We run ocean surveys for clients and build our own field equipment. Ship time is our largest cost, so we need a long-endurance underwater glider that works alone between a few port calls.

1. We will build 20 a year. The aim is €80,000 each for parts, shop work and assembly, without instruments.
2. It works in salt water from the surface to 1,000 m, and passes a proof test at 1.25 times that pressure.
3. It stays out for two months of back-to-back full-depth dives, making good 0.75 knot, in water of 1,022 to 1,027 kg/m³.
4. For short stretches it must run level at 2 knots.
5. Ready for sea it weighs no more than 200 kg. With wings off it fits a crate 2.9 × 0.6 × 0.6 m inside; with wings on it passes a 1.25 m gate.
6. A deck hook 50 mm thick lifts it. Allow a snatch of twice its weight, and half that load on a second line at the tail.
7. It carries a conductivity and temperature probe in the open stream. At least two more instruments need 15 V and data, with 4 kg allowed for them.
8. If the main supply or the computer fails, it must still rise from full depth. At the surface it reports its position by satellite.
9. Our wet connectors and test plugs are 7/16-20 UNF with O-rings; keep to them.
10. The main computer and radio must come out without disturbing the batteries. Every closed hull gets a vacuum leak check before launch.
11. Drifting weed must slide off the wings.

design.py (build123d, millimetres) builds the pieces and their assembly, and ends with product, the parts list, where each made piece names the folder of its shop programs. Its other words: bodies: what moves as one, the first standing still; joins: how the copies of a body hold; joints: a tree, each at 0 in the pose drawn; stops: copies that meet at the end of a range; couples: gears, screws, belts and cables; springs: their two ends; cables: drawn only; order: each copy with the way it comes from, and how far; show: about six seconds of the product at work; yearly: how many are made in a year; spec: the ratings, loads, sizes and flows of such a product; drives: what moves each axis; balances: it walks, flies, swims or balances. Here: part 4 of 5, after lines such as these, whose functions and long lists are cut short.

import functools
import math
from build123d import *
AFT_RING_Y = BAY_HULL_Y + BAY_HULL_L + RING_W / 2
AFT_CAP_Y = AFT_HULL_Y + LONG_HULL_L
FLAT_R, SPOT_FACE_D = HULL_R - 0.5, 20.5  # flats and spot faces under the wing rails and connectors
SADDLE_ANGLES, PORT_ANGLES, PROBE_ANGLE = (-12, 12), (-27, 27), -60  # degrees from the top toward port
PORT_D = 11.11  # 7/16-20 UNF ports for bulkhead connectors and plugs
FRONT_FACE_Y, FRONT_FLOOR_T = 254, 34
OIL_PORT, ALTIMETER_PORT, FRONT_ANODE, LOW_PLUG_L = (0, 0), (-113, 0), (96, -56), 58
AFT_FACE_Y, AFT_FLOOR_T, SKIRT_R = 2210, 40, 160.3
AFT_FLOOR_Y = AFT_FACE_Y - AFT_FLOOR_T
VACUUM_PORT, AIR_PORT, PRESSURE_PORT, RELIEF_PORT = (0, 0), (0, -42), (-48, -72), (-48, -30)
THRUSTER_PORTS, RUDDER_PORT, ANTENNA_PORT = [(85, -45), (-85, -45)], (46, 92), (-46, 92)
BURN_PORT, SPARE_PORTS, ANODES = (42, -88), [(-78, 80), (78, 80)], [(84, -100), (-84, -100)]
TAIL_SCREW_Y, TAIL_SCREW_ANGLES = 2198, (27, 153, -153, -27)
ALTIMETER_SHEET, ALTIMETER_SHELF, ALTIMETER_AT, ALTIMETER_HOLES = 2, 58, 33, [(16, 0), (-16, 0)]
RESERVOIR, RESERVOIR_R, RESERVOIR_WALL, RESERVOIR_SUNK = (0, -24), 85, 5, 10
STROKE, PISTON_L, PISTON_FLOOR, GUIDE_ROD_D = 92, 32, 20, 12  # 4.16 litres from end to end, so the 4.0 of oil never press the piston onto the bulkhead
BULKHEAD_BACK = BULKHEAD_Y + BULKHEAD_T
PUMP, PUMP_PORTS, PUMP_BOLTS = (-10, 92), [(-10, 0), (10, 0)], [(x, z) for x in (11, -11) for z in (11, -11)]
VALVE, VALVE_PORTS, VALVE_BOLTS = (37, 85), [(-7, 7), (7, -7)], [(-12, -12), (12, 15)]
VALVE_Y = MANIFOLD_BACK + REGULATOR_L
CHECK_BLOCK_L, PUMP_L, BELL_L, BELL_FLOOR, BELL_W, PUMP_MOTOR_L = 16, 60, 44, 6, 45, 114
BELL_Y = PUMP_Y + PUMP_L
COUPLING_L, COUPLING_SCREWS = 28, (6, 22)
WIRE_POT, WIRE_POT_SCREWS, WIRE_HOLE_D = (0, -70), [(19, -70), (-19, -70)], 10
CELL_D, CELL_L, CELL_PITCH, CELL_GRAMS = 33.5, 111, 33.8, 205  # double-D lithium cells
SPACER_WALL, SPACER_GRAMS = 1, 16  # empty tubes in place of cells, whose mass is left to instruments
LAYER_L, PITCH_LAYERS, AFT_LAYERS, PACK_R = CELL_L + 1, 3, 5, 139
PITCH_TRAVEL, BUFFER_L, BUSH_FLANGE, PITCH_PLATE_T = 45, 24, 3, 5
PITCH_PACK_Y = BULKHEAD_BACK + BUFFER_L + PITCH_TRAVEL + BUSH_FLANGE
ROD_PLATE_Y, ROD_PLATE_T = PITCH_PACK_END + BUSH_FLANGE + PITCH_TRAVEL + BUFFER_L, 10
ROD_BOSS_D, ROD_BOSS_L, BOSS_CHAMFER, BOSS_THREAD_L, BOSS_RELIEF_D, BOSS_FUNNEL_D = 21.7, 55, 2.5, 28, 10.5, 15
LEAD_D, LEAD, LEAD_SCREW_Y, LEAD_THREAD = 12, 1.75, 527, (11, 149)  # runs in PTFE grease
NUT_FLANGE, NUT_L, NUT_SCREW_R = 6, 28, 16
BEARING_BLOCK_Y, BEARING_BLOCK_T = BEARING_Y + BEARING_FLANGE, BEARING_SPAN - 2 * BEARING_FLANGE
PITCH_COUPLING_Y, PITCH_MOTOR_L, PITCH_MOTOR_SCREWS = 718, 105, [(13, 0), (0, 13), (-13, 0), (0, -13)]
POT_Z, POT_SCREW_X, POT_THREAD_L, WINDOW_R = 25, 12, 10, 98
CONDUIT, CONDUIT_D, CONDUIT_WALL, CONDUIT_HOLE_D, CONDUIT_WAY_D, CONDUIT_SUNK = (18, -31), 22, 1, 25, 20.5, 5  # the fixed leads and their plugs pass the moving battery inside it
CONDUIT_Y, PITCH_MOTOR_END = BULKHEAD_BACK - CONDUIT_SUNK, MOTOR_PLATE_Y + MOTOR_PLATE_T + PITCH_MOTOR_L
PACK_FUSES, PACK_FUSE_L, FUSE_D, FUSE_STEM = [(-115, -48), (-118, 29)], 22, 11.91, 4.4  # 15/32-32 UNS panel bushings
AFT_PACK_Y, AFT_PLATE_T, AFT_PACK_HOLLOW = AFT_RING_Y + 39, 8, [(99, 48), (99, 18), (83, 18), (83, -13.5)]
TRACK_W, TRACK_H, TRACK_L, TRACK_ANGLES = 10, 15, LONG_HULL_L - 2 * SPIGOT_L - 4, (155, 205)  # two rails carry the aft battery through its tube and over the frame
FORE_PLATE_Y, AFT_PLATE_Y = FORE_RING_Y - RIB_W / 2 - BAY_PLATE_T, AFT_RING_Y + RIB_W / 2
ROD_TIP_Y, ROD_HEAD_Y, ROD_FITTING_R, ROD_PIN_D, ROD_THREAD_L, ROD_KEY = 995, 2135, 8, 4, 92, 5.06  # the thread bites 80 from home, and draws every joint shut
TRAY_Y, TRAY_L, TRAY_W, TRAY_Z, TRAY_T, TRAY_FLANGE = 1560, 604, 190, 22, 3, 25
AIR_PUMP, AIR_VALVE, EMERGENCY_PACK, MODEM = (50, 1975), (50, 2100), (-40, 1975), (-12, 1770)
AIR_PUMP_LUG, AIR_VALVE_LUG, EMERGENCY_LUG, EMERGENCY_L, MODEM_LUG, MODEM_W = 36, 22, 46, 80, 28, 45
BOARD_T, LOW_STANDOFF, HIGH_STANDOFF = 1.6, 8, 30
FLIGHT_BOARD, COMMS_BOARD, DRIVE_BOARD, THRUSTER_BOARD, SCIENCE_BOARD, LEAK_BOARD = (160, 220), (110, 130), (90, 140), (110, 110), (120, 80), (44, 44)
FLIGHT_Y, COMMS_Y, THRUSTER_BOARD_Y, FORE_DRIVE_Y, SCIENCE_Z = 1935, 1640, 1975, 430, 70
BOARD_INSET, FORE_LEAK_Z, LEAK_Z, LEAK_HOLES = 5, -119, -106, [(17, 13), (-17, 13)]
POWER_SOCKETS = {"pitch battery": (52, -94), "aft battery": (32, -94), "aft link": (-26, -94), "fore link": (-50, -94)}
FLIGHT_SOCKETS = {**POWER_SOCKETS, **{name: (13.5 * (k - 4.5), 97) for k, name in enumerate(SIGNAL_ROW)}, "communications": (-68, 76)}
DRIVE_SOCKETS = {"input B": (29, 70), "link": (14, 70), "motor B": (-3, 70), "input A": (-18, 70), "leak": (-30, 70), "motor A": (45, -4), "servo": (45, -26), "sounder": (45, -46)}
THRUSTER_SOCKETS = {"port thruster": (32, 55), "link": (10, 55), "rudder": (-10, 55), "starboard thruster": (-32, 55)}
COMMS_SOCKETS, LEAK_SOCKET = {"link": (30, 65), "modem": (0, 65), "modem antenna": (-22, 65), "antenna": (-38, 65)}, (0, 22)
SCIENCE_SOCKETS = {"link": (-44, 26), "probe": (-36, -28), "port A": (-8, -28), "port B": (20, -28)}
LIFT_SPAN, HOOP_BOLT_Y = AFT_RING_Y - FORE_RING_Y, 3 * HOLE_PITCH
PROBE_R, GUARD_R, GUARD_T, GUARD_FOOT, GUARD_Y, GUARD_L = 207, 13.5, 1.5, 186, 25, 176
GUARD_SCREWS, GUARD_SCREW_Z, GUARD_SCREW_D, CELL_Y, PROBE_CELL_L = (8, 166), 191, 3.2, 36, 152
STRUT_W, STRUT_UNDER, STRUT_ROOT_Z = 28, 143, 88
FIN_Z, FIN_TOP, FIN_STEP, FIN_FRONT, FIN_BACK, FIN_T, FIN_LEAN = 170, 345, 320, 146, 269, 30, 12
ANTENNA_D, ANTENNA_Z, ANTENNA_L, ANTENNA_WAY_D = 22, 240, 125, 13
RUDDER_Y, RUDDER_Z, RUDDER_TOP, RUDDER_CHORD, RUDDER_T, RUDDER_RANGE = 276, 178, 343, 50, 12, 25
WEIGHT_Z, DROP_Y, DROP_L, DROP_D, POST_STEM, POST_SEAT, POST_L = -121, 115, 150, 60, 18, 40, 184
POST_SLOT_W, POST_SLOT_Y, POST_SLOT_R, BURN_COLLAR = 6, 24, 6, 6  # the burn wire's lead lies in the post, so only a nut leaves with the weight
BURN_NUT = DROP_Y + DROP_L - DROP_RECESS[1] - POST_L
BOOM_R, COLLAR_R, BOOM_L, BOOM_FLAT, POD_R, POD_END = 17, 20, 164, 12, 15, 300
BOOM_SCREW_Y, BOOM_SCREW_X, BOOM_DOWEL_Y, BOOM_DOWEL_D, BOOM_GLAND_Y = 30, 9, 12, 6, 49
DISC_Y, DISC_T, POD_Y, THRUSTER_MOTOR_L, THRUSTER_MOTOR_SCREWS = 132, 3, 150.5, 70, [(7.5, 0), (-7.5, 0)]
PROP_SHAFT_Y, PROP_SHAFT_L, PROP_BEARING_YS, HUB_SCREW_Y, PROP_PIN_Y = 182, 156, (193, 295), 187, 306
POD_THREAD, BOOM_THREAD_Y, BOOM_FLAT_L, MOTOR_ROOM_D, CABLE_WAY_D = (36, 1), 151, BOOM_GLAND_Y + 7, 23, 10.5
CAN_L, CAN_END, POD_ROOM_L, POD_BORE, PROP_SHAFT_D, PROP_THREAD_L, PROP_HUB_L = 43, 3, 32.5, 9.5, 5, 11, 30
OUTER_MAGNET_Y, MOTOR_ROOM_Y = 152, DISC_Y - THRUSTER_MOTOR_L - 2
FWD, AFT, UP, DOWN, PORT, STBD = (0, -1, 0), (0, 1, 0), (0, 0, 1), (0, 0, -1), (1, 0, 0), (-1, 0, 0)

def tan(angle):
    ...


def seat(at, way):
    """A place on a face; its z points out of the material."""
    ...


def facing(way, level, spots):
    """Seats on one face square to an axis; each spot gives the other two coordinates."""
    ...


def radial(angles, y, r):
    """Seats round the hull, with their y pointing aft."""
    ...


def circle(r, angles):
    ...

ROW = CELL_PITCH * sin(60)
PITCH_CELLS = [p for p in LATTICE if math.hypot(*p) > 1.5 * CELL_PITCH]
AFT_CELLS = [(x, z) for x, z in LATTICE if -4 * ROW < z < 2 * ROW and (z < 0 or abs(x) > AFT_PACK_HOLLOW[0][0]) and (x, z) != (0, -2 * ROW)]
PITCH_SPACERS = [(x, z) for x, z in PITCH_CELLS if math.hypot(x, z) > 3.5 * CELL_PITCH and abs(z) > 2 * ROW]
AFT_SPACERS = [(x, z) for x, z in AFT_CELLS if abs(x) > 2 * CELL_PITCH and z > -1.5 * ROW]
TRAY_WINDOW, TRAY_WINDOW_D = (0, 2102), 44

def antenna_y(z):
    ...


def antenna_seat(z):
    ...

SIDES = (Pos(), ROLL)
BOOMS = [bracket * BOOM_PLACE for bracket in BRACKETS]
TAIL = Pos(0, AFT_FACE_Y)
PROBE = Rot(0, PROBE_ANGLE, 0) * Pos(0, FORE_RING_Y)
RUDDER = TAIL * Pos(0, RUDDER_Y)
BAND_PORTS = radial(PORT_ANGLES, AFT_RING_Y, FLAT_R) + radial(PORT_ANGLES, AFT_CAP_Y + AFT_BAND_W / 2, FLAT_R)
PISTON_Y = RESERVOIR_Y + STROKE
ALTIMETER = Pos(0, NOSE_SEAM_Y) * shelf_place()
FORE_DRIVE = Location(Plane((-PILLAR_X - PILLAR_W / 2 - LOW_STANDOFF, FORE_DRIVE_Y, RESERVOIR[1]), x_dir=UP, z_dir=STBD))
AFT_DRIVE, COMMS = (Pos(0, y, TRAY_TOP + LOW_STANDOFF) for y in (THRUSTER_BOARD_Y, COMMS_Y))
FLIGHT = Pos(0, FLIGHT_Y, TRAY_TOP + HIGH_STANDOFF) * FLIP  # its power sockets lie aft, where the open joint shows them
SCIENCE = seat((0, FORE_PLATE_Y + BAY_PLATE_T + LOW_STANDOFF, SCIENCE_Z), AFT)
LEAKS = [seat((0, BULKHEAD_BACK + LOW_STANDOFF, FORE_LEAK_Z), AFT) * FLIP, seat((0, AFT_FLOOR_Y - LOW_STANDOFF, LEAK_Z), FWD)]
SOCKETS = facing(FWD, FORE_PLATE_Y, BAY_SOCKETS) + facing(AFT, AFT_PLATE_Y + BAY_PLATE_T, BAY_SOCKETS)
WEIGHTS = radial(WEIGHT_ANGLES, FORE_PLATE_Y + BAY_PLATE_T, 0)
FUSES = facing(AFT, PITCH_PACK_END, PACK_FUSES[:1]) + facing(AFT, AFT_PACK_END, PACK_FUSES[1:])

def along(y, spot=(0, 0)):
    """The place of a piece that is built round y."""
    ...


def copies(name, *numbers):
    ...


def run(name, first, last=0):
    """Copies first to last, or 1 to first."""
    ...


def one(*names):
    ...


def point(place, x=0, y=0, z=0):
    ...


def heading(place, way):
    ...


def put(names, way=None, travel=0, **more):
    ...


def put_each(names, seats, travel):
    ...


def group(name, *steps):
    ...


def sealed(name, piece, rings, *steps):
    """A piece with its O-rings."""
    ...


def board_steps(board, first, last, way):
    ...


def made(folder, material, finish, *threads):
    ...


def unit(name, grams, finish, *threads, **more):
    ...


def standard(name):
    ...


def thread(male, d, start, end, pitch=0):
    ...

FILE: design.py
def stud(d, length):
    return thread(True, d, (0, 0, 0), (0, 0, -length))


ALUMINIUM, SHEET, STAINLESS, ACETAL, NYLON = "aluminium 6061-T6", "aluminium 5052-H32", "stainless steel 316", "acetal (POM)", "PA12"
YELLOW, NOSE_BLACK, BLACK, GREY, DARK, BRIGHT = "#f8dc0c paint", "#2c3139 paint", "#1d1f23 plastic", "#6c737d anodised aluminium", "#25282d anodised aluminium", "aluminium"
CELLS = "lithium primary battery block with string fuses, diodes and thermistor, 15 V, double-D cells"
PUMP_UNIT = "axial piston oil pump 0.4 cm3, 140 bar, with spring-returned pistons that draw from 0.5 bar absolute, and port seals"
VALVE_UNIT = "rotary oil valve 2/2, 210 bar, with port seals, 12 V 3 W spring-return actuator 1 N m that shuts it without power, and position potentiometer"
PUMP_DRIVE = "DC motor 45 mm, 15 V 120 W, planetary gearbox 6:1, 1.0 N m at 1000 rpm, with encoder and suppressor"
PITCH_DRIVE = "DC motor 32 mm, 15 V 20 W, planetary gearbox 66:1, 1.3 N m at 105 rpm, with encoder and suppressor"
THRUSTER_DRIVE = "brushless motor 22 mm with built-in speed controller (speed and direction in, tacho out), 15 V 90 W, one-stage planetary gearbox 4:1, 0.2 N m at 3000 rpm"
RUDDER_DRIVE = "sealed gearmotor actuator 22 mm, 12 V 2 W, 1000 m, gearbox 1000:1, 0.4 N m, with position potentiometer and end stops"
MAGNETS, DRAW_WIRE, PITCH_POT = "coaxial magnetic coupling 0.5 N m, magnets 24 long, potted", "draw-wire position sensor 250 mm with 5 k potentiometer and M4 wire end", "linear potentiometer 100 mm, 10 k"
FLANGED_BEARING, BEARING_STEEL = "stainless flanged ball bearing SF608-2Z, 8 x 22 x 7", "stainless steel 420"
BAND_PORT = "right-angle wet-mate bulkhead connector 7/16-20 with O-ring, 4 pins, with dummy plug"
# screws are A4-70; those in motors, couplings, rotors, the lead nut, the rudder and the thrusters are set with thread lock
SCREWS = {
    "ISO4762 M3x6": ["Board screw", "Pitch potentiometer screw", "Tray unit screw"], "ISO4762 M3x8": ["Bay socket screw"], "ISO4762 M3x12": ["Pitch motor screw"],
    "ISO4762 M3x10": ["Pump motor screw", "Oil potentiometer screw", "Rudder actuator screw"],
    "ISO4762 M4x8": ["Altimeter screw"], "ISO4762 M4x10": ["Lead nut screw", "Rod block screw"], "ISO4762 M4x12": ["Tip screw"], "ISO4762 M4x16": ["Probe base screw"], "ISO4762 M4x20": ["Wing screw"],
    "ISO4762 M4x55": ["Valve screw"], "ISO4762 M4x90": ["Pump screw"],
    "ISO4762 M5x8": ["Tray screw"], "ISO4762 M5x10": ["Battery hanger screw", "Battery pin screw"], "ISO4762 M5x12": ["Bay plate screw"],
    "ISO4762 M5x16": ["Wing rail screw", "Wing holder screw", "Probe intake screw"], "ISO4762 M5x20": ["Sector weight screw"], "ISO4762 M5x25": ["Thruster bracket screw"], "ISO4762 M5x55": ["Yoke screw"],
    "ISO4762 M6x16": ["Dome screw", "Tray bracket screw"], "ISO4762 M6x20": ["Pitch rail screw"],
    "ISO4762 M6x25": ["Bulkhead screw"], "ISO4762 M6x30": ["Boom screw"], "ISO4762 M6x35": ["Pillar screw"], "ISO4762 M6x50": ["Manifold screw"], "ISO4762 M8x30": ["Fin strut screw"],
    "ISO10642 M3x8": ["Thruster motor screw", "Duct screw"], "ISO10642 M4x12": ["Tail cone screw"], "ISO10642 M4x14": ["Fin screw"],
    "ISO10642 M5x14": ["Battery tongue screw"], "ISO10642 M6x25": ["Saddle screw", "Hoop bolt"],
    "ISO4026 M3x3": ["Rudder set screw", "Inner rotor screw"], "ISO4026 M3x4": ["Magnet rotor screw"], "ISO4026 M4x6": ["Coupling screw"],
    "ISO7089 M5": ["Wing holder washer"], "ISO7089 M6": ["Dome washer"], "ISO4032 M4": ["Pitch potentiometer nut"], "ISO10511 M4": ["Wing nut", "Propeller nut"], "ISO7040 M6": ["Battery nut", "Burn wire nut"], "ISO7040 M8": ["Bearing lock nut"], "ROD M6x362": ["Pitch battery stud"], "ROD M6x592": ["Aft battery stud"],
    "ISO2338 6x20": ["Boom dowel"], "ISO2338 4x20": ["Rudder pivot pin"], "TAPPING 2.9x9.5": ["Probe guard screw", "Fin cap screw"],
}
O_RINGS = {"Hull O-ring": "300x5", "Manifold O-ring": "12x2", "Reservoir O-ring": "177x2", "Piston O-ring": "164x3.5", "Guide rod O-ring": "11.5x2", "Can O-ring": "24.5x2"}
SPRING_PINS = {"Mount pin": ("4x26", 1.6), "Tie rod pin": ("4x16", 1), "Rudder pin": ("2x12", 0.2), "Propeller pin": ("2x12", 0.2)}

# Butt faces, mounting pads and threads are left bare and greased, so that hull, rails, hoop, strut and thrusters are all bonded to the anodes.
PIECES = {
    "Long hull half": made("long_hull", ALUMINIUM, YELLOW), "Hull frame": made("hull_frame", ALUMINIUM, GREY), "Bay hull": made("bay_hull", ALUMINIUM, YELLOW),
    "Front cap": made("front_cap", ALUMINIUM, "#2c3139 anodised aluminium"), "Front ring": made("front_ring", ALUMINIUM, GREY),
    "Fore bay ring": made("fore_ring", ALUMINIUM, GREY), "Aft bay ring": made("aft_ring", ALUMINIUM, GREY),
    "Aft cap": made("aft_cap", ALUMINIUM, GREY, thread(False, 12, (0, AFT_FACE_Y - AFT_CAP_Y, WEIGHT_Z), (0, AFT_FACE_Y - AFT_CAP_Y - POST_STEM - 3, WEIGHT_Z))),
    "Nose tip": made("nose_tip", NYLON, NOSE_BLACK), "Nose dome": made("nose_dome", NYLON, NOSE_BLACK),
    "Tail cone": made("tail_cone", NYLON, YELLOW), "Tail tip": made("tail_tip", NYLON, YELLOW),
    "Altimeter bracket": made("altimeter_bracket", STAINLESS, "stainless steel"), "Oil bladder half": made("bladder_half", "rubber NBR", "black rubber"),
    "Manifold": made("manifold", ALUMINIUM, BRIGHT), "Reservoir cylinder": made("reservoir", ALUMINIUM, GREY), "Reservoir piston": made("piston", ACETAL, "white plastic"),
    "Guide rod": made("guide_rod", STAINLESS, "stainless steel"), "Pillar": made("pillar", ALUMINIUM, BRIGHT), "Bulkhead": made("bulkhead", ALUMINIUM, BRIGHT),

    "Pump bell": made("pump_bell", ALUMINIUM, BRIGHT), "Pitch rail": made("pitch_rail", STAINLESS, "stainless steel"), "Stop buffer": made("buffer", ACETAL, "white plastic"),
    "Rail bush": made("rail_bush", ACETAL, "white plastic"), "Lead screw bush": made("screw_bush", ACETAL, "white plastic"),
    "Lead screw": made("lead_screw", "stainless steel 303", "stainless steel", thread(True, LEAD_D, (0, LEAD_THREAD[0], 0), (0, LEAD_THREAD[1], 0), LEAD)),
    "Lead nut": made("lead_nut", "phosphor bronze", "bronze", thread(False, LEAD_D, (0, -NUT_FLANGE, 0), (0, NUT_L - NUT_FLANGE, 0), LEAD)),
    "Pitch bearing block": made("bearing_block", ALUMINIUM, BRIGHT), "Pitch motor plate": made("motor_plate", ALUMINIUM, BRIGHT),
    "Tie rod plate": made("rod_plate", ALUMINIUM, BRIGHT, thread(False, 10, (0, ROD_BOSS_L, 0), (0, ROD_BOSS_L - BOSS_THREAD_L, 0))), "Harness conduit": made("conduit", ALUMINIUM, BRIGHT),
    "Pitch battery front plate": made("pitch_front_plate", ALUMINIUM, DARK), "Pitch battery back plate": made("pitch_back_plate", ALUMINIUM, DARK),
    "Battery rail": made("battery_rail", ALUMINIUM, BRIGHT), "Guide funnel": made("guide_funnel", ACETAL, "white plastic"),
    "Aft battery plate": made("aft_battery_plate", ACETAL, BLACK), "Battery hanger": made("battery_hanger", ALUMINIUM, BRIGHT), "Battery tongue": made("battery_tongue", ALUMINIUM, BRIGHT),
    "Bay plate": made("bay_plate", ALUMINIUM, BRIGHT), "Sector weight": made("sector_weight", STAINLESS, "stainless steel"), "Guide tube": made("guide_tube", ALUMINIUM, BRIGHT),
    "Tie rod": made("tie_rod", STAINLESS, "stainless steel"), "Tie rod tip": made("rod_tip", STAINLESS, "stainless steel", thread(True, 10, (0, 0, 0), (0, ROD_THREAD_L, 0))),
    "Tie rod head": made("rod_head", STAINLESS, "stainless steel"), "Tie rod yoke": made("rod_yoke", ALUMINIUM, GREY),
    "Fore rod block": made("fore_rod_block", ALUMINIUM, BRIGHT), "Aft rod block": made("aft_rod_block", ALUMINIUM, BRIGHT),
    "Electronics tray": made("tray", SHEET, BRIGHT), "Tray bracket": made("tray_bracket", ALUMINIUM, BRIGHT),
    "Flight board": made("flight_board", "FR4", "green"), "Communications board": made("comms_board", "FR4", "green"), "Drive board": made("drive_board", "FR4", "green"),
    "Thruster board": made("thruster_board", "FR4", "green"), "Science board": made("science_board", "FR4", "green"), "Leak board": made("leak_board", "FR4", "green"),
    "Drop weight post": made("drop_post", STAINLESS, "stainless steel", thread(True, 12, (0, -POST_STEM, 0), (0, -4, 0))), "Drop weight": made("drop_weight", STAINLESS, "stainless steel"),
    "Drop weight spring": made("drop_spring", "stainless steel 304", "stainless steel"),
    "Fin strut": made("fin_strut", ALUMINIUM, BRIGHT), "Fin": made("fin", NYLON, YELLOW), "Fin cap": made("fin_cap", NYLON, NOSE_BLACK), "Rudder": made("rudder", NYLON, NOSE_BLACK),
    "Rudder stock": made("rudder_stock", STAINLESS, "stainless steel"), "Rudder bush": made("rudder_bush", ACETAL, BLACK),
    "Thruster bracket": made("thruster_bracket", ALUMINIUM, DARK), "Thruster motor disc": made("motor_disc", ALUMINIUM, GREY), "Coupling can": made("coupling_can", "titanium grade 2", "titanium"),
    "Thruster boom": made("thruster_boom", ALUMINIUM, DARK, thread(False, POD_THREAD[0], (0, BOOM_L, 0), (0, BOOM_THREAD_Y, 0), POD_THREAD[1])),
    "Thruster pod": made("thruster_pod", ALUMINIUM, DARK, thread(True, POD_THREAD[0], (0, 3, 0), (0, 10.5, 0), POD_THREAD[1])),
    "Propeller shaft": made("propeller_shaft", STAINLESS, "stainless steel", thread(True, 4, (0, PROP_SHAFT_L, 0), (0, PROP_SHAFT_L - PROP_THREAD_L + 2, 0))),
    "Thruster duct": made("duct", NYLON, NOSE_BLACK), "Port propeller": made("port_propeller", NYLON, NOSE_BLACK), "Starboard propeller": made("starboard_propeller", NYLON, NOSE_BLACK),
    "Wing rail": made("wing_rail", ALUMINIUM, GREY), "Wing holder": made("wing_holder", NYLON, NOSE_BLACK), "Wing": made("wing", ALUMINIUM, YELLOW),
    "Hoop saddle": made("saddle", ALUMINIUM, GREY), "Lifting rail": made("lifting_rail", ALUMINIUM, GREY), "Lifting hoop": made("lifting_hoop", ALUMINIUM, GREY),
    "Probe base": made("probe_base", NYLON, NOSE_BLACK), "Probe intake": made("probe_intake", NYLON, NOSE_BLACK), "Probe guard": made("probe_guard", STAINLESS, "stainless steel"),

    **{name: standard(size) for size, names in SCREWS.items() for name in names},
    **{name: {"bought": f"ORING {size}", "material": "rubber NBR"} for name, size in O_RINGS.items()},
    **{name: unit(f"spring pin ISO 8752 {size}", grams, "stainless steel", material=STAINLESS) for name, (size, grams) in SPRING_PINS.items()},
    "Insert": {"bought": "INSERT M4x6", "material": STAINLESS, "finish": "stainless steel"},
    **{f"Gallery plug M{m}": unit(f"sealing plug M{m} x {m} with O-ring under its head, 210 bar", m, "stainless steel", stud(m, m), material=STAINLESS) for m in (8, 10, 12)},
    "Disc spring stack": unit("three conical spring washers DIN 6796 A4 for M6 in series, 1.5 mm of travel, set to 3 kN", 4, "stainless steel", material=STAINLESS),
    "Rail bush circlip": unit("retaining clip (circlip) DIN 471 24 x 1.2", 2, "steel", material="spring steel", flexible=True),
    "Magnet bearing outer ring": {"bought": "BEARING 625", "material": "ceramic"}, "Magnet bearing inner ring": {"bought": "BEARING 625", "material": "ceramic"},
    "Thrust bearing outer ring": unit(FLANGED_BEARING, 9, "stainless steel", material=BEARING_STEEL), "Thrust bearing inner ring": unit(FLANGED_BEARING, 4, "stainless steel", material=BEARING_STEEL),
    "Propeller bearing outer ring": {"bought": "BEARING 685", "material": "ceramic"}, "Propeller bearing inner ring": {"bought": "BEARING 685", "material": "ceramic"},
    **{name: unit(f"hex standoff M3 x {h}, male and female", 0.2 * h, "stainless steel", stud(3, 5), thread(False, 3, (0, 0, h), (0, 0, h - 6)), material=STAINLESS) for name, h in (("Short standoff", LOW_STANDOFF), ("Long standoff", HIGH_STANDOFF))},
    "Pitch battery cells": unit(f"{CELLS}, {len(PITCH_CELLS)} cells, {85 * len(PITCH_CELLS)} Wh", len(PITCH_CELLS) * CELL_GRAMS, "#2b62a8 plastic"),
    "Aft battery cells": unit(f"{CELLS}, {len(AFT_CELLS)} cells, {85 * len(AFT_CELLS)} Wh", len(AFT_CELLS) * CELL_GRAMS, "#2b62a8 plastic"),
    **{f"{name} battery light layer": unit(f"{CELLS}, {count} cells, {85 * count} Wh, and {empty} empty tubes", count * CELL_GRAMS + empty * SPACER_GRAMS, "#2b62a8 plastic")
       for name, count, empty in (("Pitch", len(PITCH_CELLS) - len(PITCH_SPACERS), len(PITCH_SPACERS)), ("Aft", len(AFT_CELLS) - len(AFT_SPACERS), len(AFT_SPACERS)))},
    "Emergency battery": unit("lithium primary emergency pack with fuse and diode, 10.8 V, 3 C cells, 85 Wh", 180, "#2b62a8 plastic"),
    "Pack fuse": unit("screw-in fuse holder 15/32-32 with 20 A fuse and lead-through for both poles", 18, BLACK, stud(FUSE_D, FUSE_STEM)),
    "Satellite modem": unit("Iridium 9603N modem on its carrier board in a case, 5 V 0.5 A, 3.3 V serial port, SMA antenna socket", 60, BLACK),
    "Oil pump": unit(PUMP_UNIT, 240, "steel"), "Oil pump rotor": unit(PUMP_UNIT, 60, "steel"),
    "Check valve block": unit("sandwich plate with check valve, 125 bar relief valve and port seals", 95, "steel"), "Oil filter": unit("oil filter disc 44 mm, 25 micron mesh on a perforated plate", 20, "stainless steel", material=STAINLESS),
    "Flow regulator": unit("sandwich plate with pressure-compensated flow regulator, 2 L/min from 3 to 210 bar, and port seals", 150, "steel"),
    "Reservoir relief valve": unit("relief valve M10 with O-ring under its head, 3 bar, 4 L/min", 14, "stainless steel", stud(10, 10), material=STAINLESS),
    "Pump motor": unit(PUMP_DRIVE, 850, "steel"), "Pump motor shaft": unit(PUMP_DRIVE, 6, "steel"),
    "Return valve": unit(VALVE_UNIT, 260, "steel"), "Return valve spool": unit(VALVE_UNIT, 25, "steel"),
    "Jaw coupling": unit("jaw coupling 19 x 28, bores 6 and 6, 3 N m", 16, GREY, *(thread(False, 4, (0, -9.5, z), (0, -3, z)) for z in COUPLING_SCREWS)),
    "Oil volume potentiometer": unit(DRAW_WIRE, 30, BLACK), "Wire anchor": unit(DRAW_WIRE, 2, "stainless steel", stud(4, 8)),
    "Pitch motor": unit(PITCH_DRIVE, 380, "steel", *(thread(False, 3, (*spot, 0), (*spot, -7)) for spot in PITCH_MOTOR_SCREWS)), "Pitch motor shaft": unit(PITCH_DRIVE, 7, "steel"),
    "Pitch potentiometer": unit(PITCH_POT, 45, BLACK), "Pitch potentiometer rod": unit(PITCH_POT, 14, "stainless steel", thread(True, 4, (0, 0, 0), (0, 0, POT_THREAD_L))),
    "Thruster motor": unit(THRUSTER_DRIVE, 140, "steel", *(thread(False, 3, (*spot, 0), (*spot, -7)) for spot in THRUSTER_MOTOR_SCREWS)), "Thruster motor shaft": unit(THRUSTER_DRIVE, 3, "steel"),
    "Inner magnet rotor": unit(MAGNETS, 45, "stainless steel", thread(False, 3, (5, 0, 5), (2, 0, 5)), material=STAINLESS), "Outer magnet rotor": unit(MAGNETS, 72, "stainless steel", thread(False, 3, (-6.5, 0, HUB_SCREW_Y - OUTER_MAGNET_Y), (-2.5, 0, HUB_SCREW_Y - OUTER_MAGNET_Y)), material=STAINLESS),
    "Rudder actuator": unit(RUDDER_DRIVE, 70, "titanium"), "Rudder actuator shaft": unit(RUDDER_DRIVE, 5, "titanium"),
    "Antenna": unit("potted antenna for satellite, position and radio, with 50 ohm lead, 1000 m", 70, "#4a3428 plastic"),
    "Altimeter": unit("altimeter 170 kHz with its electronics, 15 V 1 W, 1000 m", 140, BLACK, *(thread(False, 4, (*spot, 0), (*spot, 10)) for spot in ALTIMETER_HOLES)),
    "Conductivity and temperature sensor": unit("conductivity and temperature sensor, 15 V 0.2 W, 1000 m", 90, BLACK),
    "Pressure sensor": unit("pressure transducer 140 bar, 7/16-20 with O-ring, 5 V", 85, "stainless steel", stud(PORT_D, 12), material=STAINLESS),
    "Bulkhead connector": unit("wet-mate bulkhead connector 7/16-20 with O-ring and locking plug, 6 pins, 10 A", 40, "black rubber", stud(PORT_D, 12)),
    "Antenna connector": unit("coaxial bulkhead connector 7/16-20 with O-ring and 12 mm plug, 50 ohm to 3 GHz, 1000 m", 35, "titanium", stud(PORT_D, 12)),
    "Altimeter connector": unit("low right-angle wet-mate bulkhead connector 7/16-20 with O-ring and plug, 4 pins", 45, "black rubber", stud(PORT_D, 12)),
    "Hull relief valve": unit("pressure relief valve 7/16-20 with O-ring, opens outward at 0.3 bar, tight to 1000 m and against the hull's vacuum", 18, "titanium", stud(PORT_D, 12)),
    "Band connector": unit(BAND_PORT, 70, BLACK, stud(PORT_D, 12)), "Dummy plug": unit(BAND_PORT, 6, "#c0281e plastic"), "Dummy plug cap": unit(BAND_PORT, 8, "stainless steel"),
    "Boom penetrator": unit("potted cable penetrator M8 with O-ring, 1000 m", 8, "titanium", stud(8, 6)),
    "Probe penetrator": unit("potted cable penetrator bolt 7/16-20 with O-ring, 1000 m", 14, "titanium", stud(PORT_D, 12)),
    "Vacuum plug": unit("plug 7/16-20 with O-ring under its flange, PEEK", 4, "#c9b58a plastic", stud(PORT_D, 12)),
    "Bladder stem": unit("hose stem 14 mm on 7/16-20 with O-ring and a perforated end that bears the empty bladder", 32, "stainless steel", stud(PORT_D, 12), material=STAINLESS),
    "Bleed plug": unit("hose plug 14 mm", 5, BLACK), "Bladder clip": unit("ear clip 21 mm", 4, "stainless steel", material=STAINLESS, flexible=True),
    "Anode": unit("zinc anode 32 x 32 on M6 stud", 185, "zinc", stud(6, 10)), "Nose anode": unit("zinc anode 13 x 13 on M6 stud", 13, "zinc", stud(6, 8)),
    "Air bladder": unit("ring-shaped polyurethane air bladder 3 L with 7/16-20 stem, O-ring, hose barb and a button that shuts it at depth", 110, "black rubber", stud(PORT_D, 12)),
    "Air pump": unit("diaphragm air pump 12 V 5 W", 130, BLACK), "Air valve": unit("latching solenoid air valve 3/2 with two coils, 12 V 2 W", 45, "steel"),
    "Burn wire bolt": unit("burn wire release stud M6, with its lead on the fixed collar", 24, "#c9b58a plastic", stud(6, 12), thread(True, 6, (0, 0, BURN_NUT - 4), (0, 0, BURN_NUT + 9))),
    "Tray grommet": unit("push-in cable grommet 44 mm, bore 40", 2, BLACK, material="TPE"),
    "Bay socket": unit("keyed locking feed-through socket, 6 pins, 20 A", 25, BLACK),
    "Desiccant": unit("desiccant cartridge on M5 stud", 50, "white plastic", stud(5, 5)), "Hydrogen catalyst": unit("hydrogen catalyst cartridge on M5 stud", 20, "white plastic", stud(5, 5)),
}
PROPELLERS = (("port thruster", "Port propeller-1"), ("starboard thruster", "Starboard propeller-1"))


def thruster_body(k):
    names = ("Thruster motor shaft", "Inner magnet rotor", "Inner rotor screw", "Outer magnet rotor", "Magnet rotor screw", "Propeller shaft", "Propeller pin", "Propeller nut", "Magnet bearing inner ring", "Propeller bearing inner ring")
    return [PROPELLERS[k - 1][1], *(f"{name}-{k}" for name in names)]


def thruster_joins(k):
    pairs = (("Boom dowel", "Thruster bracket"), ("Propeller pin", "Propeller shaft"), ("Magnet bearing outer ring", "Thruster pod"), ("Propeller bearing outer ring", "Thruster pod"))
    return [[f"{a}-{k}", f"{b}-{k}", "press"] for a, b in pairs]


def thruster_steps(k):
    aft, fwd, out, inward, top, under = (heading(BOOMS[k - 1], way) for way in (AFT, FWD, PORT, STBD, UP, DOWN))
    front, back = ([f"{name} bearing outer ring-{k}", f"{name} bearing inner ring-{k}"] for name in ("Magnet", "Propeller"))
    return [
        group(f"thruster motor {k}", put([f"Thruster motor-{k}", f"Thruster motor shaft-{k}"]), put(f"Thruster motor disc-{k}", aft, 30), put(run("Thruster motor screw", 2 * k - 1, 2 * k), aft, 30), put(f"Inner magnet rotor-{k}", aft, 30),
              put(f"Inner rotor screw-{k}", out, 20)),
        sealed(f"can {k}", f"Coupling can-{k}", f"Can O-ring-{k}"),
        group(f"propeller shaft {k}", put(f"Propeller shaft-{k}"), put(f"Propeller pin-{k}", out, 20)),
        group(f"pod {k}", put(f"Thruster pod-{k}"), put(front, fwd, 60), put(back, aft, 20), put(f"@propeller shaft {k}", aft, 140), put(f"Outer magnet rotor-{k}", fwd, 50), put(f"Magnet rotor screw-{k}", inward, 30)),
        group(f"thruster {k}", put(f"Thruster boom-{k}"), put(f"Boom penetrator-{k}", inward, 20), put(f"@thruster motor {k}", aft, 110), put(f"@can {k}", aft, 50), put(f"@pod {k}", aft, 40),  # the pod is screwed in
              put(f"Thruster duct-{k}", aft, 90), put(f"Duct screw-{2 * k - 1}", top, 20), put(f"Duct screw-{2 * k}", under, 20), put(PROPELLERS[k - 1][1], aft, 70), put(f"Propeller nut-{k}", aft, 40)),
        put(f"@thruster {k}", out, 60), put(f"Boom screw-{k}", out, 50), put(f"Vacuum plug-{k + 1}", out, 30),  # once the boom's vacuum has held
    ]


def bracket_steps(k):
    dowel = put(f"Boom dowel-{k}", heading(BOOMS[k - 1], PORT), 20)
    return [group(f"thruster bracket {k}", put(f"Thruster bracket-{k}"), dowel), put(f"@thruster bracket {k}", AFT, 60), put(run("Thruster bracket screw", 4 * k - 3, 4 * k), AFT, 60)]


def band_connectors(*numbers):
    return [put(f"Band connector-{k}", heading(BAND_PORTS[k - 1], UP), 30) for k in numbers]


def long_hull(name, k, *steps):
    return sealed(name, f"Hull frame-{k}", run("Hull O-ring", 13 + 2 * k, 14 + 2 * k), put(f"Long hull half-{2 * k - 1}", FWD, 40), put(f"Long hull half-{2 * k}", AFT, 40), *steps)


def wing_steps(k):
    out = heading(SIDES[k - 1], PORT)
    return [
        put(f"Wing rail-{k}", out, 30), put(run("Wing rail screw", 2 * k - 1, 2 * k), out, 30), put(f"Wing holder-{k}", out, 30), *(put(run(f"Wing holder {name}", 3 * k - 2, 3 * k), out, 40) for name in ("washer", "screw")),
        put(f"Wing-{k}", out, 40), put(run("Wing nut", 3 * k - 2, 3 * k), DOWN, 20), put(run("Wing screw", 3 * k - 2, 3 * k), UP, 40),
    ]


def bay_plate_group(k, outward, *more):
    return group(f"bay plate {k}", put(f"Bay plate-{k}"), put(run("Bay socket", 2 * k - 1, 2 * k), outward, 30), put(run("Bay socket screw", 4 * k - 3, 4 * k), outward, 30), *more)


def bearing(n):
    return [f"Thrust bearing outer ring-{n}", f"Thrust bearing inner ring-{n}"]


AFT_TUBE = [*run("Long hull half", 3, 4), "Hull frame-2", *run("Hull O-ring", 17, 18), *run("Battery rail", 2)]
PROBE_OUT, PROBE_SIDES = heading(PROBE, UP), (heading(PROBE, PORT), heading(PROBE, STBD))
ORDER = [
    # forward unit: engine and pitch drive on the front cap
    group("pump unit", put("Manifold-1"), put(one("Gallery plug M10", "Gallery plug M12", "Reservoir relief valve"), UP, 20), put("Gallery plug M8-1", PORT, 20), put("Oil filter-1", AFT, 20), put("Manifold O-ring-1", FWD, 10),
          put("Check valve block-1", AFT, 20), put(one("Oil pump", "Oil pump rotor"), AFT, 20), put("Pump bell-1", AFT, 40), put(run("Pump screw", 4), AFT, 140), put("Jaw coupling-1", AFT, 50),
          put(one("Pump motor", "Pump motor shaft"), AFT, 30), put(run("Pump motor screw", 4), AFT, 130), put(run("Coupling screw", 2), UP, 30),
          put("Flow regulator-1", AFT, 20), put(one("Return valve", "Return valve spool"), AFT, 30), put(run("Valve screw", 2), AFT, 120), put(run("Pillar", 4), AFT, 20), put(run("Pillar screw", 4), FWD, 50), *board_steps("Drive board-1", 1, 4, STBD)),
    put("Front cap-1"), put(one("Bladder stem", "Altimeter connector", "Nose anode"), FWD, 30), put("@pump unit", AFT, 160), put(run("Disc spring stack", 4), AFT, 300), put(run("Manifold screw", 4), AFT, 300),
    sealed("front ring", "Front ring-1", run("Hull O-ring", 4)), put("@front ring", AFT, 170),
    sealed("cylinder", "Reservoir cylinder-1", "Reservoir O-ring-1"), put("@cylinder", AFT, 260), put("Guide rod-1", AFT, 270),
    sealed("piston", "Reservoir piston-1", one("Piston O-ring", "Guide rod O-ring")), put("@piston", AFT, 170),
    *(group(f"rail {k}", put(f"Pitch rail-{k}"), put(f"Stop buffer-{k}", FWD, 40)) for k in (1, 2)),
    group("frame", put("Bulkhead-1"), put("Lead screw bush-1", AFT, 20), put("Oil volume potentiometer-1", AFT, 20), put(run("Oil potentiometer screw", 2), AFT, 40), *board_steps("Leak board-1", 5, 6, AFT),
          put("@rail 1", AFT, 20), put("@rail 2", AFT, 20), put(run("Pitch rail screw", 2), FWD, 40), put("Harness conduit-1", AFT, 20)),
    put("Wire anchor-1", AFT, 160),  # it hangs on its wire, drawn out through the bulkhead, and swivels on it
    put("@frame", AFT, 50), put(run("Bulkhead screw", 4), AFT, 60),
    group("bladder", put("Oil bladder half-1"), put("Oil bladder half-2", FWD, 20), put("Bladder clip-1", AFT, 20), put("Bladder clip-2", FWD, 20), put("Bleed plug-1", FWD, 30)),
    put("@bladder", FWD, 40),  # its clips are shut on the stem and, once 4 litres of oil are filled and bled, on the plug
    group("carriage", put("Pitch battery front plate-1"), put(run("Rail bush", 2), FWD, 30), put(run("Rail bush circlip", 2), AFT, 20), put("Lead nut-1", FWD, 40), put(run("Lead nut screw", 4), FWD, 30), put("Lead screw-1", AFT, 120), put(run("Pitch battery stud", 4), AFT, 20), put(run("Battery nut", 13, 16), FWD, 20)),
    put("@carriage", AFT, 520),
    group("bearing block", put("Pitch bearing block-1"), put(bearing(1), FWD, 20), put(bearing(2), AFT, 20)),
    put("@bearing block", AFT, 360), put(run("Mount pin", 2), UP, 160), put("Bearing lock nut-1", AFT, 340), put("Jaw coupling-2", AFT, 330),
    group("pitch motor", put("Pitch motor plate-1"), put(one("Pitch motor", "Pitch motor shaft"), AFT, 40), put(run("Pitch motor screw", 4), FWD, 30)),
    put("@pitch motor", AFT, 310), put(run("Mount pin", 3, 4), UP, 160), put(run("Coupling screw", 3, 4), UP, 160),
    group("pitch potentiometer", put(one("Pitch potentiometer", "Pitch potentiometer rod")), put("Pitch potentiometer nut-1", FWD, 20)),
    put("@pitch potentiometer", AFT, 430), put(run("Pitch potentiometer screw", 2), UP, 150),  # the rod is screwed in flush with the front plate, and its nut locked against the plate's back
    *(put(layer, AFT, 430) for layer in [*one("Pitch battery cells", "Pitch battery light layer"), "Pitch battery cells-2"]),
    group("back plate", put("Pitch battery back plate-1"), put([*run("Rail bush", 3, 4), "Pack fuse-1"], AFT, 30), put(run("Rail bush circlip", 3, 4), FWD, 20)), put("@back plate", AFT, 100), put(run("Battery nut", 4), AFT, 80),
    put(run("Stop buffer", 3, 4), AFT, 40), put("Tie rod plate-1", AFT, 20), put(run("Pitch rail screw", 3, 4), AFT, 70), long_hull("fore hull", 1), put("@fore hull", AFT, 630),
    # payload bay and aft battery
    bay_plate_group(1, FWD, put(run("Sector weight", len(WEIGHTS)), AFT, 30), put(run("Sector weight screw", 2 * len(WEIGHTS)), AFT, 40), *board_steps("Science board-1", 7, 10, AFT)),
    bay_plate_group(2, AFT, put("Battery hanger-1", AFT, 20), put(run("Battery hanger screw", 2), FWD, 30), put(one("Desiccant", "Hydrogen catalyst"), FWD, 20)),
    sealed("aft ring", "Aft bay ring-1", run("Hull O-ring", 9, 12), *band_connectors(1, 2), put("Probe penetrator-1", PROBE_OUT, 30)),
    sealed("bay", "Fore bay ring-1", run("Hull O-ring", 5, 8), put("@bay plate 1", FWD, 70), put(run("Bay plate screw", 6), FWD, 50), put("Guide tube-1", AFT, 110), put("Guide funnel-1", FWD, 30),
           put("Bay hull-1", AFT, 360), put("@aft ring", AFT, 80), put("@bay plate 2", AFT, 120), put(run("Bay plate screw", 7, 12), AFT, 50)),
    put("@bay", AFT, 60),  # both forward leads have loops, and are plugged while the joint stands 100 open
    long_hull("aft hull", 2, *(put(rail, path=[[-15 * v for v in heading(place, UP)], [0, 620, 0]]) for rail, place in zip(run("Battery rail", 2), radial(TRACK_ANGLES, 0, 0)))), put("@aft hull", AFT, 60),
    group("aft battery", put("Aft battery plate-1"), put("Battery tongue-1", FWD, 20), put(run("Battery tongue screw", 2), AFT, 30), *(put(layer, AFT, 20) for layer in [*run("Aft battery cells", 2), "Aft battery light layer-1", *run("Aft battery cells", 3, 4)]),
          put("Aft battery plate-2", AFT, 20), put(run("Aft battery stud", 4), AFT, 610), put(run("Battery nut", 5, 8), FWD, 40), put([*run("Battery nut", 9, 12), "Pack fuse-2"], AFT, 20)),
    # the battery slides in on its rails; the tube is drawn back under it while it is pinned and the bay's leads are plugged
    put("@aft battery", AFT, 650), put(run("Battery pin screw", 2), path=[[0, 0, 16], [0, 0, 60], [0, 40, 0]], aside={name: [0, 120, 0] for name in AFT_TUBE}),
    # aft chassis
    group("tie rod", put("Tie rod-1"), put("Tie rod head-1", AFT, 30), put("Tie rod pin-2", PORT, 30), put("Tie rod yoke-1", FWD, 1080), put("Aft rod block-1", FWD, 970), put("Fore rod block-1", FWD, 550),
          put("Tie rod tip-1", FWD, 40), put("Tie rod pin-1", PORT, 30)),
    group("tray", put("Electronics tray-1"), put("Tray grommet-1", UP, 20), put("@tie rod", DOWN, 30), put(run("Rod block screw", 6), UP, 50), put(one("Air pump", "Air valve", "Emergency battery"), DOWN, 30), put(run("Tray unit screw", 6), DOWN, 90),
          put("Satellite modem-1", UP, 30), put(run("Tray unit screw", 7, 8), UP, 40), *board_steps("Communications board-1", 11, 14, UP), *board_steps("Thruster board-1", 15, 18, UP),
          put(run("Long standoff", 6), UP, 40), put("Flight board-1", UP, 30), put(run("Board screw", 21, 26), UP, 30)),
    sealed("chassis", "Aft cap-1", run("Hull O-ring", 13, 14), put([*run("Bulkhead connector", 6), *one("Antenna connector", "Hull relief valve")], AFT, 40), put("Air bladder-1", AFT, 60), *band_connectors(3, 4),
           *board_steps("Leak board-2", 19, 20, FWD), put("Tray bracket-1", FWD, 120), put(run("Tray bracket screw", 2), FWD, 130),
           put("@tray", FWD, 110), put(run("Tray screw", 4), path=[[0, 0, -90], [0, -110, 0]]), put(run("Yoke screw", 2), path=[[0, -57, 0], [0, 0, -50]]), put("Pressure sensor-1", FWD, 130)),
    # every port but the vacuum port is shut by now; the three hull leads are plugged to the flight board while the chassis stands 130 out
    put("@chassis", AFT, 1130), put("Vacuum plug-1", AFT, 200),  # between these two the rod is screwed home through the port and the vacuum is drawn
    # tail
    put(run("Anode", 2), AFT, 40), put("Drop weight post-1", AFT, 220), put("Burn wire bolt-1", AFT, 30), put("Drop weight spring-1", AFT, 240), put("Drop weight-1", AFT, 160), put("Burn wire nut-1", AFT, 30),
    group("rudder", put("Rudder stock-1"), put("Rudder-1", UP, 60), put("Rudder pin-1", PORT, 20), put("Rudder pivot pin-1", UP, 20)),
    group("fin", put("Fin strut-1"), put("Rudder bush-1", UP, 60), put(one("Rudder actuator", "Rudder actuator shaft"), DOWN, 40), put(run("Rudder actuator screw", 2), DOWN, 60), put("Fin-1", UP, 50),
          put(run("Fin screw", 2), PORT, 30), put(run("Fin screw", 3, 4), STBD, 30), put("Antenna-1", heading(antenna_seat(0), UP), 130),
          put("@rudder", UP, 220), put("Rudder set screw-1", PORT, 30), put("Fin cap-1", UP, 30), put(run("Fin cap screw", 2), PORT, 30), put(run("Fin cap screw", 3, 4), STBD, 30)),
    put("@fin", AFT, 280), put(run("Fin strut screw", 4), AFT, 340), *bracket_steps(1), *bracket_steps(2),
    group("tail cone", put("Tail cone-1"), put("Tail tip-1", AFT, 30)), put("@tail cone", AFT, 440),
    *put_each(run("Tail cone screw", 4), radial(TAIL_SCREW_ANGLES, 0, 0), 30),
    *thruster_steps(1), *thruster_steps(2),  # each goes on whole, through its slot and by one screw, and lies aside on its slack lead when the cone comes off
    *(put([f"Dummy plug-{k}", f"Dummy plug cap-{k}"], AFT, 20) for k in range(1, 5)),
    # nose
    group("dome", put("Nose dome-1"), put(run("Insert", 6), FWD, 20), put("Altimeter bracket-1", FWD, 20), put(run("Altimeter screw", 2), FWD, 80),
          put("Altimeter-1", heading(ALTIMETER, UP), 60), put(run("Altimeter screw", 3, 4), heading(ALTIMETER, DOWN), 30)),
    put("@dome", FWD, 230), *(put(f"{name}-{k}", way, 30) for k, way in ((1, PORT), (2, STBD)) for name in ("Dome washer", "Dome screw")), put("Nose tip-1", FWD, 80), put(run("Tip screw", 4), FWD, 60),
    # wings, hoop and probe
    *wing_steps(1), *wing_steps(2),
    group("hoop", put("Lifting rail-1"), put("Hoop saddle-1", FWD, 40), put("Hoop saddle-2", AFT, 40), put("Lifting hoop-1", UP, 40), put(run("Hoop bolt", 4), PORT, 60)),
    put("@hoop", UP, 40), *put_each(run("Saddle screw", 4), radial(2 * SADDLE_ANGLES, 0, 0), 50),
    group("probe", put("Probe base-1"), put("Conductivity and temperature sensor-1", FWD, 20), put("Probe intake-1", FWD, 20), put("Probe guard-1", PROBE_OUT, 60),
          put(run("Probe guard screw", 2), PROBE_SIDES[0], 20), put(run("Probe guard screw", 3, 4), PROBE_SIDES[1], 20)),
    put("@probe", PROBE_OUT, 30), put(["Probe intake screw-1", *run("Probe base screw", 2)], PROBE_OUT, 70),  # built round the sensor, which hangs on the penetrator's lead
]


def lead(d, finish, *route, moving=None):
    """A cable of straight legs and bends of three diameters' radius; moving is (body, how many of its first points ride on it)."""
    route = [Vector(corner) for corner in route]
    legs = [b - a for a, b in zip(route, route[1:])]
    stations = [(route[0], legs[0])]
    for corner, before, after in zip(route[1:], legs, legs[1:]):
        cut = min(3.2 * d * tan(before.get_angle(after) / 2) + 1, *(leg.length * (0.95 if leg in (legs[0], legs[-1]) else 0.48) for leg in (before, after)))
        stations += [(corner - before.normalized() * cut, before), (corner + after.normalized() * cut, after)]
    stations.append((route[-1], legs[-1]))
    body, riding = moving or ("hull", 0)
    return {"d": d, "finish": finish, "through": [[body if k < riding else "hull", point(Pos(at)), [round(v, 3) + 0 for v in way.normalized()]] for k, (at, way) in enumerate(stations)]}


def out_of(place, *reaches):
    """Points on a seat's axis."""
    return [(place * Pos(0, 0, reach)).position for reach in reaches]


def upright(board, spot, reach, height=9):
    """From a socket that stands on a board."""
    return out_of(board * Pos(*spot, BOARD_T), height, reach)


def edgewise(board, size, spot, reach):
    """From a socket that lies at a board's edge."""
    return out_of(board * seat((*spot, BOARD_T + 4.5), PORT if spot[0] == size[0] / 2 else AFT), -6, reach)


def flight(socket, z):
    return upright(FLIGHT, FLIGHT_SOCKETS[socket], z - FLIGHT.position.Z - BOARD_T, 10 if socket in POWER_SOCKETS else 9)


def fore_drive(socket, reach):
    return edgewise(FORE_DRIVE, DRIVE_BOARD, DRIVE_SOCKETS[socket], reach)


def aft_drive(socket, reach):
    return edgewise(AFT_DRIVE, THRUSTER_BOARD, THRUSTER_SOCKETS[socket], reach)


def comms(socket, reach):
    return edgewise(COMMS, COMMS_BOARD, COMMS_SOCKETS[socket], reach)


def to_cap(port, reach):
    """Into a port of the aft cap, up to its connector's stem."""
    return out_of(facing(FWD, AFT_FACE_Y - 12, [port])[0], reach, 0)


def from_cap(port, reach):
    return out_of(facing(AFT, AFT_FACE_Y + 24, [port])[0], 0, reach)


def to_ring(place):
    return out_of(place, -52, -12)


def under_tray(socket, lane, x, y, z):
    """From the flight board down through the tray's window."""
    return [*flight(socket, lane), (x, FLIGHT_Y + 40, lane), (x, TRAY_WINDOW[1] + y, lane), (x, TRAY_WINDOW[1] + y, z)]


def to_thruster(side):
    x, port = side * (TRAY_W / 2 + 17), THRUSTER_PORTS[side < 0]
    return [(side * 72, 2112, 62), (x, 2134, 62), (x, 2134, -8), *to_cap(port, 64)]


def along_battery(socket, to):
    """From the bay along the aft battery's top, and back to the flight board in a loop that lets the chassis stand 130 out."""
    x = socket.position.X
    lane = math.copysign(AFT_PACK_HOLLOW[0][0] + 12, x)
    return [*out_of(socket, 20, 60), (lane, AFT_PLATE_Y + 65, 54), (lane, 2098, 54), (math.copysign(88, x), 2098, 92), *flight(to, 92)[::-1]]


def in_conduit(x, z, start, end):
    """In at the conduit's front window and along it."""
    x, z = CONDUIT[0] + x, CONDUIT[1] + z
    return [(-70, BULKHEAD_BACK + start, z), (x, BULKHEAD_BACK + start, z), (x, end, z)]


POWER, SIGNAL, COAX, WET = "#c0281e plastic", "grey plastic", "#b8865a plastic", "black rubber"
CABLES = [
    # supply
    lead(5, POWER, *out_of(FUSES[0], PACK_FUSE_L, 57), (-100, 1015, 70), (0, 1035, 118), (20, 1050, 60), *out_of(SOCKETS[0], 54, 20), moving=("pitch battery", 3)),
    lead(5, POWER, *out_of(SOCKETS[0], -16), *out_of(SOCKETS[2], -16)),
    lead(5, POWER, *along_battery(SOCKETS[2], "pitch battery")),
    lead(5, POWER, *out_of(FUSES[1], PACK_FUSE_L, 42), (-80, 2110, 70), (-32, 2075, 88), *flight("aft battery", 88)[::-1]),
    *(lead(2, finish, *under_tray("emergency battery", lane, x, y, 5), (x - 16, 2070, 5), (x - 16, EMERGENCY_PACK[1] + EMERGENCY_L / 2, 5)) for finish, lane, x, y in ((POWER, 82, -13, -8), (WET, 78, -10, -14))),
    *(lead(3, finish, (x, y - 12, z), (x, y + 12, z), moving=body) for finish, side in ((POWER, 1), (WET, -1)) for y, (x, z), body in [
        *((PITCH_PACK_Y + PITCH_PLATE_T + k * LAYER_L, circle(40, [60 * side])[0], ("pitch battery", 2)) for k in range(1, PITCH_LAYERS)),
        *((AFT_PACK_Y + AFT_PLATE_T + k * LAYER_L, ((1 + side / 2) * CELL_PITCH, CELL_D / 2 - ROW + 1.6), None) for k in range(1, AFT_LAYERS))]),
    *(lead(3, SIGNAL, *flight(socket, 100), *to_ring(place)) for socket, place in zip(("service", "enable"), BAND_PORTS[2:])),
    # power and bus to the other boards
    lead(6, POWER, *along_battery(SOCKETS[3], "fore link")),
    lead(6, POWER, *out_of(SOCKETS[1], -16), *out_of(SOCKETS[3], -16)),
    lead(6, POWER, *fore_drive("link", 42), *in_conduit(4, 0, 7, ROD_PLATE_Y + 33), (-10, 1058, -105), (80, 1058, -95), (115, 1056, -10), *out_of(SOCKETS[1], 52, 20)),
    lead(3, SIGNAL, *out_of(SOCKETS[1] * Pos(0, 6), -16, -45), *upright(SCIENCE, SCIENCE_SOCKETS["link"], 31)[::-1]),
    lead(6, POWER, *flight("aft link", 108), (22, 2072, 108), *aft_drive("link", 42)[::-1]),
    lead(4, SIGNAL, *flight("communications", 84), (68, 1790, 84), *comms("link", 35)[::-1]),
    *(lead(3, finish, *comms(socket, MODEM[1] - MODEM_W / 2 - COMMS_Y - COMMS_BOARD[1] / 2)) for finish, socket in ((SIGNAL, "modem"), (COAX, "modem antenna"))),
    # forward unit
    lead(5, POWER, *fore_drive("motor A", 41), (-62, 480, PUMP[1]), *out_of(seat((PUMP[0] - BELL_W / 2, 535, PUMP[1]), STBD), 30, 0)),
    lead(3, SIGNAL, *fore_drive("servo", 50), (-50, 450, 122), (VALVE[0], 450, 122), *out_of(facing(AFT, VALVE_Y + 96, [VALVE])[0], 14, 0)),
    lead(3.5, POWER, *fore_drive("motor B", 48), *in_conduit(-4, -5.5, 7, PITCH_MOTOR_END + 24), *out_of(seat((0, PITCH_MOTOR_END, 0), AFT), 24, 0)),
    lead(2.5, SIGNAL, *fore_drive("input B", 56), *in_conduit(-6, 5, 15, PITCH_MOTOR_END + 12), *out_of(seat((0, BEARING_BLOCK_Y + 125, POT_Z), AFT), 62, 0)),
    lead(2.5, SIGNAL, *fore_drive("input A", 48), *out_of(seat((0, BULKHEAD_BACK + 13, WIRE_POT[1] + 13), UP), 13, 0)),
    lead(2, SIGNAL, *fore_drive("leak", 49), (-80, 549, -89), *edgewise(LEAKS[0], LEAK_BOARD, LEAK_SOCKET, 8)[::-1]),
    lead(0.5, "stainless steel", (0, PISTON_Y + PISTON_FLOOR + 8, WIRE_POT[1]), (0, BULKHEAD_BACK, WIRE_POT[1]), moving=("buoyancy piston", 1)),
    lead(3, SIGNAL, *fore_drive("sounder", 27), (ALTIMETER_PORT[0], 340, 48), *out_of(facing(AFT, FRONT_FACE_Y + 12, [ALTIMETER_PORT])[0], 50, 0)),
    lead(3, WET, *out_of(seat((ALTIMETER_PORT[0], FRONT_FACE_Y - 8, LOW_PLUG_L), UP), 0, 17), (-112, 174, 75), (-98, 130, 65), (-84, 122, 42), (-68, 122, 4), *out_of(ALTIMETER * seat((-24, 0, 12), STBD), 36, 0)),
    # instruments
    *(lead(3, SIGNAL, *upright(SCIENCE, SCIENCE_SOCKETS[socket], 60), *to_ring(place)) for socket, place in zip(("port A", "port B", "probe"), (*BAND_PORTS[:2], *radial([PROBE_ANGLE], AFT_RING_Y, FLAT_R)))),
    *(lead(3, SIGNAL, *flight(socket, port[1]), *to_cap(port, 150)) for socket, port in zip(("port C", "port D"), SPARE_PORTS)),
    lead(2, WET, *((PROBE * Pos(0, y, r)).position for y, r in ((CELL_Y + PROBE_CELL_L, PROBE_R - 5.5), (GUARD_Y + GUARD_L - 5, PROBE_R - 5.5), (GUARD_Y + GUARD_L - 5, 178), (LIFT_SPAN - 40, 178), (LIFT_SPAN - 15, FLAT_R + 3.5), (LIFT_SPAN - 8, FLAT_R + 3.5)))),
    lead(2.5, SIGNAL, *under_tray("pressure", 88, -13, 0, PRESSURE_PORT[1]), *out_of(facing(FWD, AFT_FLOOR_Y - 42, [PRESSURE_PORT])[0], 18, 0)),
    lead(2, SIGNAL, *under_tray("leak", 94, -13, 8, LEAK_Z + 33), *edgewise(LEAKS[1], LEAK_BOARD, LEAK_SOCKET, 11)[::-1]),
    # air system and drop weight
    lead(2.5, POWER, *under_tray("air pump", 82, 14, -6, 9), (19, 2070, 9), *out_of(seat((AIR_PUMP[0] - 20, AIR_PUMP[1] + 18, 9), STBD), 11, 0)),

    lead(2.5, POWER, *under_tray("air valve", 88, 14, 1, 9), (AIR_VALVE[0] - 11, TRAY_WINDOW[1] + 1, 9)),
    lead(6, "clear", (AIR_PUMP[0], AIR_PUMP[1] + 30, 8), (AIR_VALVE[0], AIR_VALVE[1] - 17, 8)),
    lead(6, "clear", (AIR_VALVE[0], AIR_VALVE[1] + 17, 8), (AIR_VALVE[0], AIR_VALVE[1] + 38, 8), (AIR_VALVE[0], AIR_VALVE[1] + 38, AIR_PORT[1]), *to_cap(AIR_PORT, 60)),
    lead(2.5, POWER, *under_tray("burn wire", 94, 14, 8, BURN_PORT[1]), *to_cap(BURN_PORT, 70)),
    lead(3, WET, *from_cap(BURN_PORT, 26), (22, 2260, -88), (22, 2238, -88), (0, 2238, -88), *((0, AFT_FACE_Y + y, WEIGHT_Z + POST_SLOT_R + 1.6) for y in (POST_SLOT_Y + 4, POST_L))),
    # thrusters, rudder and antenna
    *(lead(5, POWER, *aft_drive(socket, 28), *to_thruster(side)) for socket, side in (("port thruster", 1), ("starboard thruster", -1))),
    *(lead(5, WET, *from_cap(port, 106), (math.copysign(90, port[0]), 2340, 0), *out_of(boom * seat((-BOOM_FLAT - 14, BOOM_GLAND_Y, 0), STBD), 38, 0)) for port, boom in zip(THRUSTER_PORTS, BOOMS)),
    *(lead(2.5, POWER, *((boom * Pos(x, y)).position for x, y in ((6 - BOOM_FLAT, BOOM_GLAND_Y), (1, BOOM_GLAND_Y), (1, DISC_Y - THRUSTER_MOTOR_L)))) for boom in BOOMS),
    lead(3, SIGNAL, *aft_drive("rudder", 26), (-4, 2080, 62), (30, 2090, 70), *to_cap(RUDDER_PORT, 60)),
    lead(3, WET, *from_cap(RUDDER_PORT, 90), (0, 2400, 112), *out_of(RUDDER * seat((0, -11, STRUT_UNDER - 25), FWD), 30, 0)),
    lead(3, COAX, *comms("antenna", 24), (COMMS_SOCKETS["antenna"][0], 1729, 108), (COMMS_SOCKETS["antenna"][0], 2110, 108), *to_cap(ANTENNA_PORT, 50)),
    lead(3, "#3a2c22 plastic", *from_cap(ANTENNA_PORT, 60), *((0, AFT_FACE_Y + antenna_y(max(z, FIN_Z)), z) for z in (100, FIN_Z, ANTENNA_Z))),  # coaxial
]

product = {
    "name": "Slocum Sentinel underwater glider",
    "yearly": 20,
    "pieces": PIECES,
    "bodies": {
        "hull": [],
        "oil pump": [*one("Oil pump rotor", "Pump motor shaft", "Jaw coupling"), *run("Coupling screw", 2)],
        "return valve": one("Return valve spool"),
        "buoyancy piston": one("Reservoir piston", "Piston O-ring", "Guide rod O-ring", "Wire anchor"),
        "pitch battery": [*one("Pitch battery front plate", "Pitch battery back plate", "Lead nut", "Pitch potentiometer rod", "Pitch potentiometer nut"), *run("Pitch battery cells", PITCH_LAYERS - 1), "Pitch battery light layer-1", *run("Battery nut", 13, 16), "Pack fuse-1",
                          *(copy for name in ("Rail bush", "Rail bush circlip", "Lead nut screw", "Pitch battery stud", "Battery nut") for copy in run(name, 4))],
        "lead screw": [*one("Lead screw", "Bearing lock nut", "Pitch motor shaft"), *run("Thrust bearing inner ring", 2), "Jaw coupling-2", *run("Coupling screw", 3, 4)],
        "rudder": one("Rudder", "Rudder stock", "Rudder pin", "Rudder pivot pin", "Rudder set screw", "Rudder actuator shaft"),
        **{name: thruster_body(k) for k, (name, _) in enumerate(PROPELLERS, 1)},
    },
    "joins": [
        ["Tail tip-1", "Tail cone-1", "glue"], ["Antenna-1", "Fin-1", "glue"],
        ["Oil filter-1", "Manifold-1", "glue"],  # retaining compound; the suction presses it onto its seat
        ["Oil bladder half-1", "Oil bladder half-2", "glue"],  # vulcanised together at their rims
        ["Oil bladder half-1", "Bladder stem-1", "press"], ["Bleed plug-1", "Oil bladder half-2", "press"], *([f"Bladder clip-{k}", f"Oil bladder half-{k}", "clamp"] for k in (1, 2)),
        *([insert, "Nose dome-1", "press"] for insert in run("Insert", 6)),  # knurled and set hot
        ["Lead screw bush-1", "Bulkhead-1", "press"], ["Rudder bush-1", "Fin strut-1", "press"], ["Rudder pin-1", "Rudder stock-1", "press"], ["Rudder pin-1", "Rudder-1", "press"], ["Rudder pivot pin-1", "Rudder-1", "glue"],
        *([f"Rail bush-{k}", f"Pitch battery {'front' if k < 3 else 'back'} plate-1", "press"] for k in range(1, 5)),
        *([f"{name}-{k}", f"Pitch rail-{2 - k % 2}", "press"] for name in ("Stop buffer", "Mount pin") for k in range(1, 5)),
        *([ring, "Pitch bearing block-1", "press"] for ring in run("Thrust bearing outer ring", 2)), *([pin, "Tie rod-1", "press"] for pin in run("Tie rod pin", 2)),
        *([f"Hull O-ring-{k + 1}", ring, "press"] for k, ring in enumerate(4 * one("Front ring") + 4 * one("Fore bay ring") + 4 * one("Aft bay ring") + 2 * one("Aft cap") + copies("Hull frame", 1, 1, 2, 2))),  # stretched into their grooves
        *([f"Long hull half-{k}", f"Hull frame-{(k + 1) // 2}", "glue"] for k in range(1, 5)), *([rail, half, "glue"] for rail in run("Battery rail", 2) for half in run("Long hull half", 3, 4)),  # epoxy
        ["Harness conduit-1", "Bulkhead-1", "glue"], ["Guide funnel-1", "Guide tube-1", "press"],
        ["Tray grommet-1", "Electronics tray-1", "press"],
        *([f"Dummy plug-{k}", f"{name}-{k}", "press"] for name in ("Band connector", "Dummy plug cap") for k in range(1, 5)),
        *thruster_joins(1), *thruster_joins(2),
    ],
    "joints": [
        {"name": "oil pump", "type": "hinge", "on": "hull", "moves": "oil pump", "at": point(along(BELL_Y, PUMP)), "axis": AFT},
        {"name": "return valve", "type": "hinge", "on": "hull", "moves": "return valve", "at": point(along(VALVE_Y + 14, VALVE)), "axis": AFT, "range": [0, 90]},
        {"name": "buoyancy", "type": "slide", "on": "hull", "moves": "buoyancy piston", "at": point(along(PISTON_Y, RESERVOIR)), "axis": AFT, "range": [-STROKE, STROKE]},
        {"name": "pitch", "type": "slide", "on": "hull", "moves": "pitch battery", "at": point(along(PITCH_PACK_Y)), "axis": AFT, "range": [-PITCH_TRAVEL, PITCH_TRAVEL]},
        {"name": "lead screw", "type": "hinge", "on": "hull", "moves": "lead screw", "at": point(along(BEARING_BLOCK_Y)), "axis": AFT},
        {"name": "rudder", "type": "hinge", "on": "hull", "moves": "rudder", "at": point(RUDDER, z=FIN_Z), "axis": UP, "range": [-RUDDER_RANGE, RUDDER_RANGE]},
        *({"name": name, "type": "hinge", "on": "hull", "moves": name, "at": point(boom, y=POD_END), "axis": heading(boom, AFT)} for (name, _), boom in zip(PROPELLERS, BOOMS)),
    ],
    "stops": [
        {"joint": "buoyancy", "at": -STROKE, "between": ["Reservoir piston-1", "Manifold-1"]}, {"joint": "buoyancy", "at": STROKE, "between": ["Reservoir piston-1", "Bulkhead-1"]},
        {"joint": "pitch", "at": -PITCH_TRAVEL, "between": ["Rail bush-1", "Stop buffer-1"]}, {"joint": "pitch", "at": PITCH_TRAVEL, "between": ["Rail bush-3", "Stop buffer-3"]},
    ],
    "couples": [{"follows": "lead screw", "drive": "pitch", "ratio": -360 / LEAD, "between": ["Lead screw-1", "Lead nut-1"]}],  # the screw drives the battery, and locks itself
    "drives": [
        {"joint": "oil pump", "by": ["Pump motor-1", "Pump motor shaft-1"], "rated": 1.0, "peak": 1.5, "speed": 6000},
        {"joint": "return valve", "by": ["Return valve-1", "Return valve spool-1"], "rated": 1.0, "peak": 1.5, "speed": 45},
        # the piston has no drive of its own: the pump draws it forward, and the hull's vacuum (24 kPa) brings it back through the return valve; at depth the regulator holds it to 1.5 mm/s
        {"joint": "buoyancy", "by": ["Reservoir cylinder-1", "Reservoir piston-1"], "rated": 500, "peak": 1500, "speed": 0.3},
        {"joint": "pitch", "by": ["Pitch motor-1", "Pitch motor shaft-1"], "rated": 500, "peak": 800, "speed": 3},
        {"joint": "rudder", "by": ["Rudder actuator-1", "Rudder actuator shaft-1"], "rated": 0.4, "peak": 0.6, "speed": 20},
        *({"joint": name, "by": [f"Thruster motor-{k}", f"Thruster motor shaft-{k}"], "rated": 0.2, "peak": 0.3, "speed": 18000} for k, (name, _) in enumerate(PROPELLERS, 1)),
    ],
    # the drop weight is listed with the hull: the spring throws it off only when its bolt is burnt through
    "springs": [{"copy": "Drop weight spring-1", "from": ["hull", point(TAIL, 0, POST_SEAT, WEIGHT_Z)], "to": ["hull", point(TAIL, 0, DROP_Y, WEIGHT_Z)]}],
